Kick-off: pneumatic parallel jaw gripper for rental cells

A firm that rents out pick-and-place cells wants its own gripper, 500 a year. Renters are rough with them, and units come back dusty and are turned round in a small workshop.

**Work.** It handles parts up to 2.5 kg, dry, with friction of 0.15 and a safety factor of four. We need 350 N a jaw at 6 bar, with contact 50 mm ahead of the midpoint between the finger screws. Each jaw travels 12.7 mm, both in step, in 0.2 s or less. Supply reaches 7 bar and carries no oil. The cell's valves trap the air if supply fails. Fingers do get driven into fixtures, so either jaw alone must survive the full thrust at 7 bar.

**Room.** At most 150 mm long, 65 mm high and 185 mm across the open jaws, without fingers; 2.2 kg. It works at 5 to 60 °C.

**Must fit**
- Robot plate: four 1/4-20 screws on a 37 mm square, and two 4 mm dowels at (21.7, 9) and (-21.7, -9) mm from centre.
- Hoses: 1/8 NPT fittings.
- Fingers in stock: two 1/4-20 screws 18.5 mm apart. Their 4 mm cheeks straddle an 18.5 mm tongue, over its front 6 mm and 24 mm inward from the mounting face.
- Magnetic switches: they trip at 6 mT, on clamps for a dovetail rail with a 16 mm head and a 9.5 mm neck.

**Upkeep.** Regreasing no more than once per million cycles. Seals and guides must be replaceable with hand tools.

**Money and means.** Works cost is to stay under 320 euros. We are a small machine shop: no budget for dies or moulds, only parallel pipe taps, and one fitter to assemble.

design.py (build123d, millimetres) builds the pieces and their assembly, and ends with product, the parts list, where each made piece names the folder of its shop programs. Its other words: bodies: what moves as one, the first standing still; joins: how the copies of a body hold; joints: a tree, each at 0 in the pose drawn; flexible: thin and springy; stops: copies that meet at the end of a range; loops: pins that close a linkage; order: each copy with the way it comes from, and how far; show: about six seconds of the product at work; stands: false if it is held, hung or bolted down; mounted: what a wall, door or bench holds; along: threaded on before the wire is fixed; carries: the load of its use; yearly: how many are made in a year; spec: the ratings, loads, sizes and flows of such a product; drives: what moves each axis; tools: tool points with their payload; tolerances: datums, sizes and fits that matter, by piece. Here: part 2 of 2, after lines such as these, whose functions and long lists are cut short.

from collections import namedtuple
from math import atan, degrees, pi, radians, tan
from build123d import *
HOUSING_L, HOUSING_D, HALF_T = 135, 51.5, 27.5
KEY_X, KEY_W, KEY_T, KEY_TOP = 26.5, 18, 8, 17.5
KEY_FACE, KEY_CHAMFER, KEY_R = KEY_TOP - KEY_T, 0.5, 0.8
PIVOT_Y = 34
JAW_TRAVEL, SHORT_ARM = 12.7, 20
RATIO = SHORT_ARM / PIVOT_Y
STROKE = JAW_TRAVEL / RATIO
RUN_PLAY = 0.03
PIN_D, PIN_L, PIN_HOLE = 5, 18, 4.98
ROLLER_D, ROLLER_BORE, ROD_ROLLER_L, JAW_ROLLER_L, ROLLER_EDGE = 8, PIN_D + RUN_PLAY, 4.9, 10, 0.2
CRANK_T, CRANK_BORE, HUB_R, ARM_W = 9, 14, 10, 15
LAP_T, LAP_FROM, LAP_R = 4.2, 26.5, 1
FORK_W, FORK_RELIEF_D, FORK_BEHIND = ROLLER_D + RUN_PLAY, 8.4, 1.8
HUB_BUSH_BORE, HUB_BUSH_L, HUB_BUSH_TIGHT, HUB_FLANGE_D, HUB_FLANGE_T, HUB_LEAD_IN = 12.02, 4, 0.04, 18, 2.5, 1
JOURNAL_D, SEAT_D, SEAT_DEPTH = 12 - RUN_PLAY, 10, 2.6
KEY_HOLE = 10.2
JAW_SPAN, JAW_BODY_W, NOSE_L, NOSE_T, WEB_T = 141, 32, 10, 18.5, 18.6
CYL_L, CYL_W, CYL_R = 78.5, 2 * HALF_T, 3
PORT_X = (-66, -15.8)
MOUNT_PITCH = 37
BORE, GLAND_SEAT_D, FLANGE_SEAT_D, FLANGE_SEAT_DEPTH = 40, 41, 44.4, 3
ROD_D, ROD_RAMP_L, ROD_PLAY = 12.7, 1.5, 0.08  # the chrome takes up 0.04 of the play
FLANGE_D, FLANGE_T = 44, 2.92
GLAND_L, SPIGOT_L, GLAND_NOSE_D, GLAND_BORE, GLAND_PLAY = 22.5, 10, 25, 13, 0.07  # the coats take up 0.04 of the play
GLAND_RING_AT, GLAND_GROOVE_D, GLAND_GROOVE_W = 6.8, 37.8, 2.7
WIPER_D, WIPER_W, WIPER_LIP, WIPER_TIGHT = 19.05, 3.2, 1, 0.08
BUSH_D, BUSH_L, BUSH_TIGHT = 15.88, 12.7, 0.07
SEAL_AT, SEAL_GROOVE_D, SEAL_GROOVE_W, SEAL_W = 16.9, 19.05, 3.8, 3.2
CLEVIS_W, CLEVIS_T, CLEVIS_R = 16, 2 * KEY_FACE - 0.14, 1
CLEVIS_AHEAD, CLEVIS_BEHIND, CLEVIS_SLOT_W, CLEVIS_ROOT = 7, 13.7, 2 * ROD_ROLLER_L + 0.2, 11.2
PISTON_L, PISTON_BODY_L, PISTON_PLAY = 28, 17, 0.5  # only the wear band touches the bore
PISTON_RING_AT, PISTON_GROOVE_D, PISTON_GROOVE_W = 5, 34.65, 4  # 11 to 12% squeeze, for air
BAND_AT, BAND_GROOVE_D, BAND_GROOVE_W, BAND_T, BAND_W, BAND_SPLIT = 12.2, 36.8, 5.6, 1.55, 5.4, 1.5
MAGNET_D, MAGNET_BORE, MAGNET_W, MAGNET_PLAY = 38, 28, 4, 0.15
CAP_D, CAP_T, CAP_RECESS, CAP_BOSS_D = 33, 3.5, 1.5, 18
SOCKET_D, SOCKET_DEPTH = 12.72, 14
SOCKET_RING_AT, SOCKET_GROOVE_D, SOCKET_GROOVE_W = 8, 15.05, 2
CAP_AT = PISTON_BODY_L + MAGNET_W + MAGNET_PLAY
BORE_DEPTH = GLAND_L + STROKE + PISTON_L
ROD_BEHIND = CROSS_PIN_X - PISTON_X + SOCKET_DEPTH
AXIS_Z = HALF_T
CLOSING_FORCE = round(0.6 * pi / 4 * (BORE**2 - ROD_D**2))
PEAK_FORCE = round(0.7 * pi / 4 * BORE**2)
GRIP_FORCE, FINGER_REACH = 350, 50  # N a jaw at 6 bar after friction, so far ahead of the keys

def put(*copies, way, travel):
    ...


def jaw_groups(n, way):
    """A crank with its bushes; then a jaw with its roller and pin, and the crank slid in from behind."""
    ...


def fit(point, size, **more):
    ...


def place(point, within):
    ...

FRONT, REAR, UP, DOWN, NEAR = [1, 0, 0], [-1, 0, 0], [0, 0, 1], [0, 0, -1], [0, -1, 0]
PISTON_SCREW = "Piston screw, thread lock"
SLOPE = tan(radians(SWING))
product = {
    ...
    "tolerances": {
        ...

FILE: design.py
        "Gland": {"general": "ISO 2768-mK", "datums": [[WIPER_D / 2 + 5, 0, 0], [(GLAND_SEAT_D - GLAND_PLAY) / 2, 0, -FLANGE_T - 1]], "features": [
            *[fit(((GLAND_SEAT_D - GLAND_PLAY) / 2, 0, z), "h7") for z in (-FLANGE_T - 1, 1 - SPIGOT_L)],
            fit((GLAND_GROOVE_D / 2, 0, -GLAND_RING_AT), "h9", ra=1.6),
            place((FLANGE_D / 2 - 0.5, 0, -FLANGE_T), 0.03),
            fit((WIPER_D / 2, 0, -WIPER_W / 2), "H8"),
            fit((BUSH_D / 2, 0, -WIPER_W - BUSH_L / 2), "H7", position=0.03),
            fit((SEAL_GROOVE_D / 2, 0, -SEAL_AT - SEAL_W / 2), "H9", ra=1.6)]},
        "Piston": {"general": "ISO 2768-mK", "datums": [[SOCKET_D / 2 - 1, 0, -SOCKET_DEPTH], [SOCKET_D / 2, 0, -SOCKET_RING_AT / 2]], "features": [
            fit((SOCKET_D / 2, 0, -SOCKET_RING_AT / 2), "H8"),
            fit((SOCKET_GROOVE_D / 2, 0, -SOCKET_RING_AT), "H9", ra=1.6),
            fit(((BORE - PISTON_PLAY) / 2, 0, -PISTON_RING_AT / 3), "h9"),
            fit((PISTON_GROOVE_D / 2, 0, -PISTON_RING_AT), "js8", position=0.03, ra=0.8),
            fit((BAND_GROOVE_D / 2, 0, -BAND_AT), "h8", position=0.03),
            fit(((MAGNET_BORE - MAGNET_PLAY) / 2, 0, -PISTON_BODY_L - MAGNET_W / 2), "h9"),
            place((MAGNET_D / 2 - 2, 0, -PISTON_BODY_L), 0.03),
            place((CAP_BOSS_D / 2, 0, -CAP_AT - CAP_RECESS), 0.03)]},
        "Magnet cap": {"general": "ISO 2768-mK", "datums": [[CAP_BOSS_D / 2, 0, -CAP_RECESS]], "features": [
            fit((MAGNET_BORE / 2, 0, -CAP_RECESS / 2), "H9"), place((CAP_D / 2 - 1, 0, 0), 0.03)]},
        "Piston rod": {"general": "ISO 2768-mK", "datums": [[(ROD_D - ROD_PLAY) / 2, 0, -ROD_BEHIND / 2]], "features": [
            fit(((ROD_D - ROD_PLAY) / 2, 0, -ROD_BEHIND / 2), "h6", ra=0.2),
            *[fit((s * (CLEVIS_T / 2 - 2), PIN_HOLE / 2, 0), "H7", position=0.04) for s in (-1, 1)],
            *[place((s * CLEVIS_T / 2, 0, -CLEVIS_AHEAD), 0.02) for s in (-1, 1)],
            *[place((s * CLEVIS_SLOT_W / 2, 0, -CLEVIS_AHEAD), 0.03) for s in (-1, 1)]]},
        "Pivot sleeve": {"general": "ISO 2768-fH", "features": [
            fit((JOURNAL_D / 2, 0, 0), "h6", ra=0.4),
            *[fit(((SEAT_D - RUN_PLAY) / 2, 0, s * KEY_TOP), "h6") for s in (-1, 1)],
            *[place((KEY_HOLE / 2 + 0.2, 0, s * KEY_FACE), 0.01) for s in (-1, 1)]]},
        "Bell crank": {"general": "ISO 2768-fH", "datums": [[0, HUB_R, -CRANK_T / 2], [CRANK_BORE / 2, 0, 0]], "features": [
            fit((CRANK_BORE / 2, 0, 0), "H6"),
            place((0, HUB_R, CRANK_T / 2), 0.02),
            *[place((SHORT_ARM + 1, s * FORK_W / 2, 0), 0.01) for s in (-1, 1)],
            *[place((s * FORK_W / 2, PIVOT_Y + 1, (LAP_T - CRANK_T) / 2), 0.01) for s in (-1, 1)]]},
        "Crank bush": {"general": "ISO 2768-fH", "datums": [[HUB_FLANGE_D / 2 - 1, 0, 0]], "features": [
            fit(((CRANK_BORE + HUB_BUSH_TIGHT) / 2, 0, -HUB_BUSH_L / 2), "h7"),
            fit((HUB_BUSH_BORE / 2, 0, 0), "H7", ra=0.8),
            place((HUB_FLANGE_D / 2 - 1, 0, HUB_FLANGE_T), 0.03)]},
        **{name: {"general": "ISO 2768-fH", "features": [fit((ROLLER_D / 2, 0, 0), "h6", ra=0.4), fit((ROLLER_BORE / 2, 0, 0), "H6", ra=0.4)]}
           for name in ("Rod roller", "Jaw roller")},
    },
    "stands": False,
    "mounted": ["Cylinder body-1"],
    # Everything that slides or rolls is greased as it goes in. Bore, rod, seals and wear band: 2 g of light, nitrile-safe
    # cylinder grease (NLGI 1), so the air needs no oil. Keys and their pockets, ribs, clevis, rollers, forks and the room
    # between the crank bushes: 6 g of lithium EP grease with MoS2 (NLGI 2), renewed behind the front cover every 1.5 million cycles.
    "order": [
        {"group": "gland", "steps": [
            {"put": ["Gland-1"]},
            put("Rod seal-1", way=FRONT, travel=25),  # folded into its groove
            put("Rod bush-1", way=FRONT, travel=20),
            put("Rod wiper-1", way=FRONT, travel=10),
            put("Gland seal-1", way=REAR, travel=20)]},
        {"group": "piston", "steps": [
            {"put": ["Piston-1"]},
            put("Wear band-1", way=REAR, travel=20),
            put("Magnet ring-1", way=REAR, travel=10),
            put("Piston seal-1", way=FRONT, travel=15),
            put("Socket seal-1", way=FRONT, travel=20)]},
        {"group": "cartridge", "steps": [
            {"put": ["Piston rod-1"]},
            put("Rod roller-1", way=FRONT, travel=15),
            put("Rod roller-2", way=FRONT, travel=15),
            put("Cross pin-1", way=UP, travel=25),
            put("@gland", way=REAR, travel=65),
            put("@piston", way=REAR, travel=20),
            put("Magnet cap-1", way=REAR, travel=10),
            put(f"{PISTON_SCREW}-1", way=REAR, travel=30)]},
        {"group": "cylinder", "steps": [
            {"put": ["Cylinder body-1"]},
            put("Cylinder dowel-1", "Cylinder dowel-2", way=FRONT, travel=15),
            put("@cartridge", way=FRONT, travel=80)]},
        *jaw_groups(1, 1),
        *jaw_groups(2, -1),
        {"group": "upper half", "steps": [
            {"put": ["Housing half-1"]},
            put("Housing dowel-1", way=DOWN, travel=15)]},
        {"put": ["Housing half-2"]},
        put("Housing dowel-2", way=UP, travel=15),
        put("@cylinder", way=REAR, travel=50),
        put("Cylinder screw-3", "Cylinder screw-4", way=FRONT, travel=65),
        *[{"put": [f"@jaw {n}"], "path": [[20 * SLOPE, 20 * s, 0], [0, 0, 35]]} for n, s in ((1, -1), (2, 1))],
        put("Guide key-2", way=NEAR, travel=HOUSING_L + 10),
        put("Pivot sleeve-1", "Pivot sleeve-2", way=UP, travel=40),
        put("Lock washer-3", "Lock washer-4", way=DOWN, travel=10),
        put("Pivot screw-3", "Pivot screw-4", way=DOWN, travel=20),
        put("Guide key-1", way=UP, travel=25),
        put("@upper half", way=UP, travel=40),
        put("Lock washer-1", "Lock washer-2", way=UP, travel=10),
        put("Pivot screw-1", "Pivot screw-2", way=UP, travel=20),
        put("Corner screw-1", way=UP, travel=40),
        put("Corner screw-2", way=DOWN, travel=40),
        put("Cylinder screw-1", "Cylinder screw-2", way=FRONT, travel=65),
        put("Front cover-1", way=FRONT, travel=15),
        put("Cover screw-1", "Cover screw-2", way=FRONT, travel=15),
        put("Switch rail-1", way=NEAR, travel=45),
        put("Rail screw-1", "Rail screw-2", way=NEAR, travel=30),
        put("Nameplate-1", way=UP, travel=10),
        put("Plate screw-1", "Plate screw-2", way=UP, travel=10),
        put("Rear disc-1", way=REAR, travel=10),
    ],
    "show": [
        {"move": {"piston": STROKE}, "seconds": 1.2},
        {"move": {"piston": 0}, "seconds": 1.2},
        {"move": {"piston": STROKE}, "seconds": 0.8},
        {"move": {"piston": 0}, "seconds": 0.8},
        {"move": {"piston": STROKE}, "seconds": 1},
        {"move": {"piston": 0}, "seconds": 1},
    ],
    "spec": {
        "size": [135, 140, 55],
        "grams": 1700,
        # The NPSF ports take 1/8 NPT fittings
        "mates": [["Cylinder body-1", "1/8 NPT"], ["Cylinder body-1", "1/4-20"], ["Cylinder body-1", f"holes {MOUNT_PITCH}"],
                  ["Jaw-1", "1/4-20"], ["Jaw-2", "1/4-20"]],
        "work": [{"drive": "piston", "by": "fluid", "out": f"{side} jaw", "travel": JAW_TRAVEL, "newtons": GRIP_FORCE, "rated": CLOSING_FORCE}
                 for side in ("near", "far")],
        # The grip is hardest from inside a part, which pushes the fingers' tips inward
        "loads": [{"in": "Cylinder body-1", "bar": 7},
                  *[{"on": f"Jaw-{n}", "newtons": round(PEAK_FORCE / RATIO / 2), "way": [0, -s, 0],
                     "at": [KEY_X + FINGER_REACH, s * JAW_SPAN / 2, AXIS_Z]} for n, s in ((1, -1), (2, 1))]],
        "flows": [{"of": "air", "bar": 7, "bore": 3, "in": [port, CYL_W / 2 - 2, AXIS_Z], "out": [room, 0, AXIS_Z - BORE / 2 + 3]}
                  for port, room in zip(PORT_X, (2 - BORE_DEPTH, 2 - GLAND_L))],
    },
}
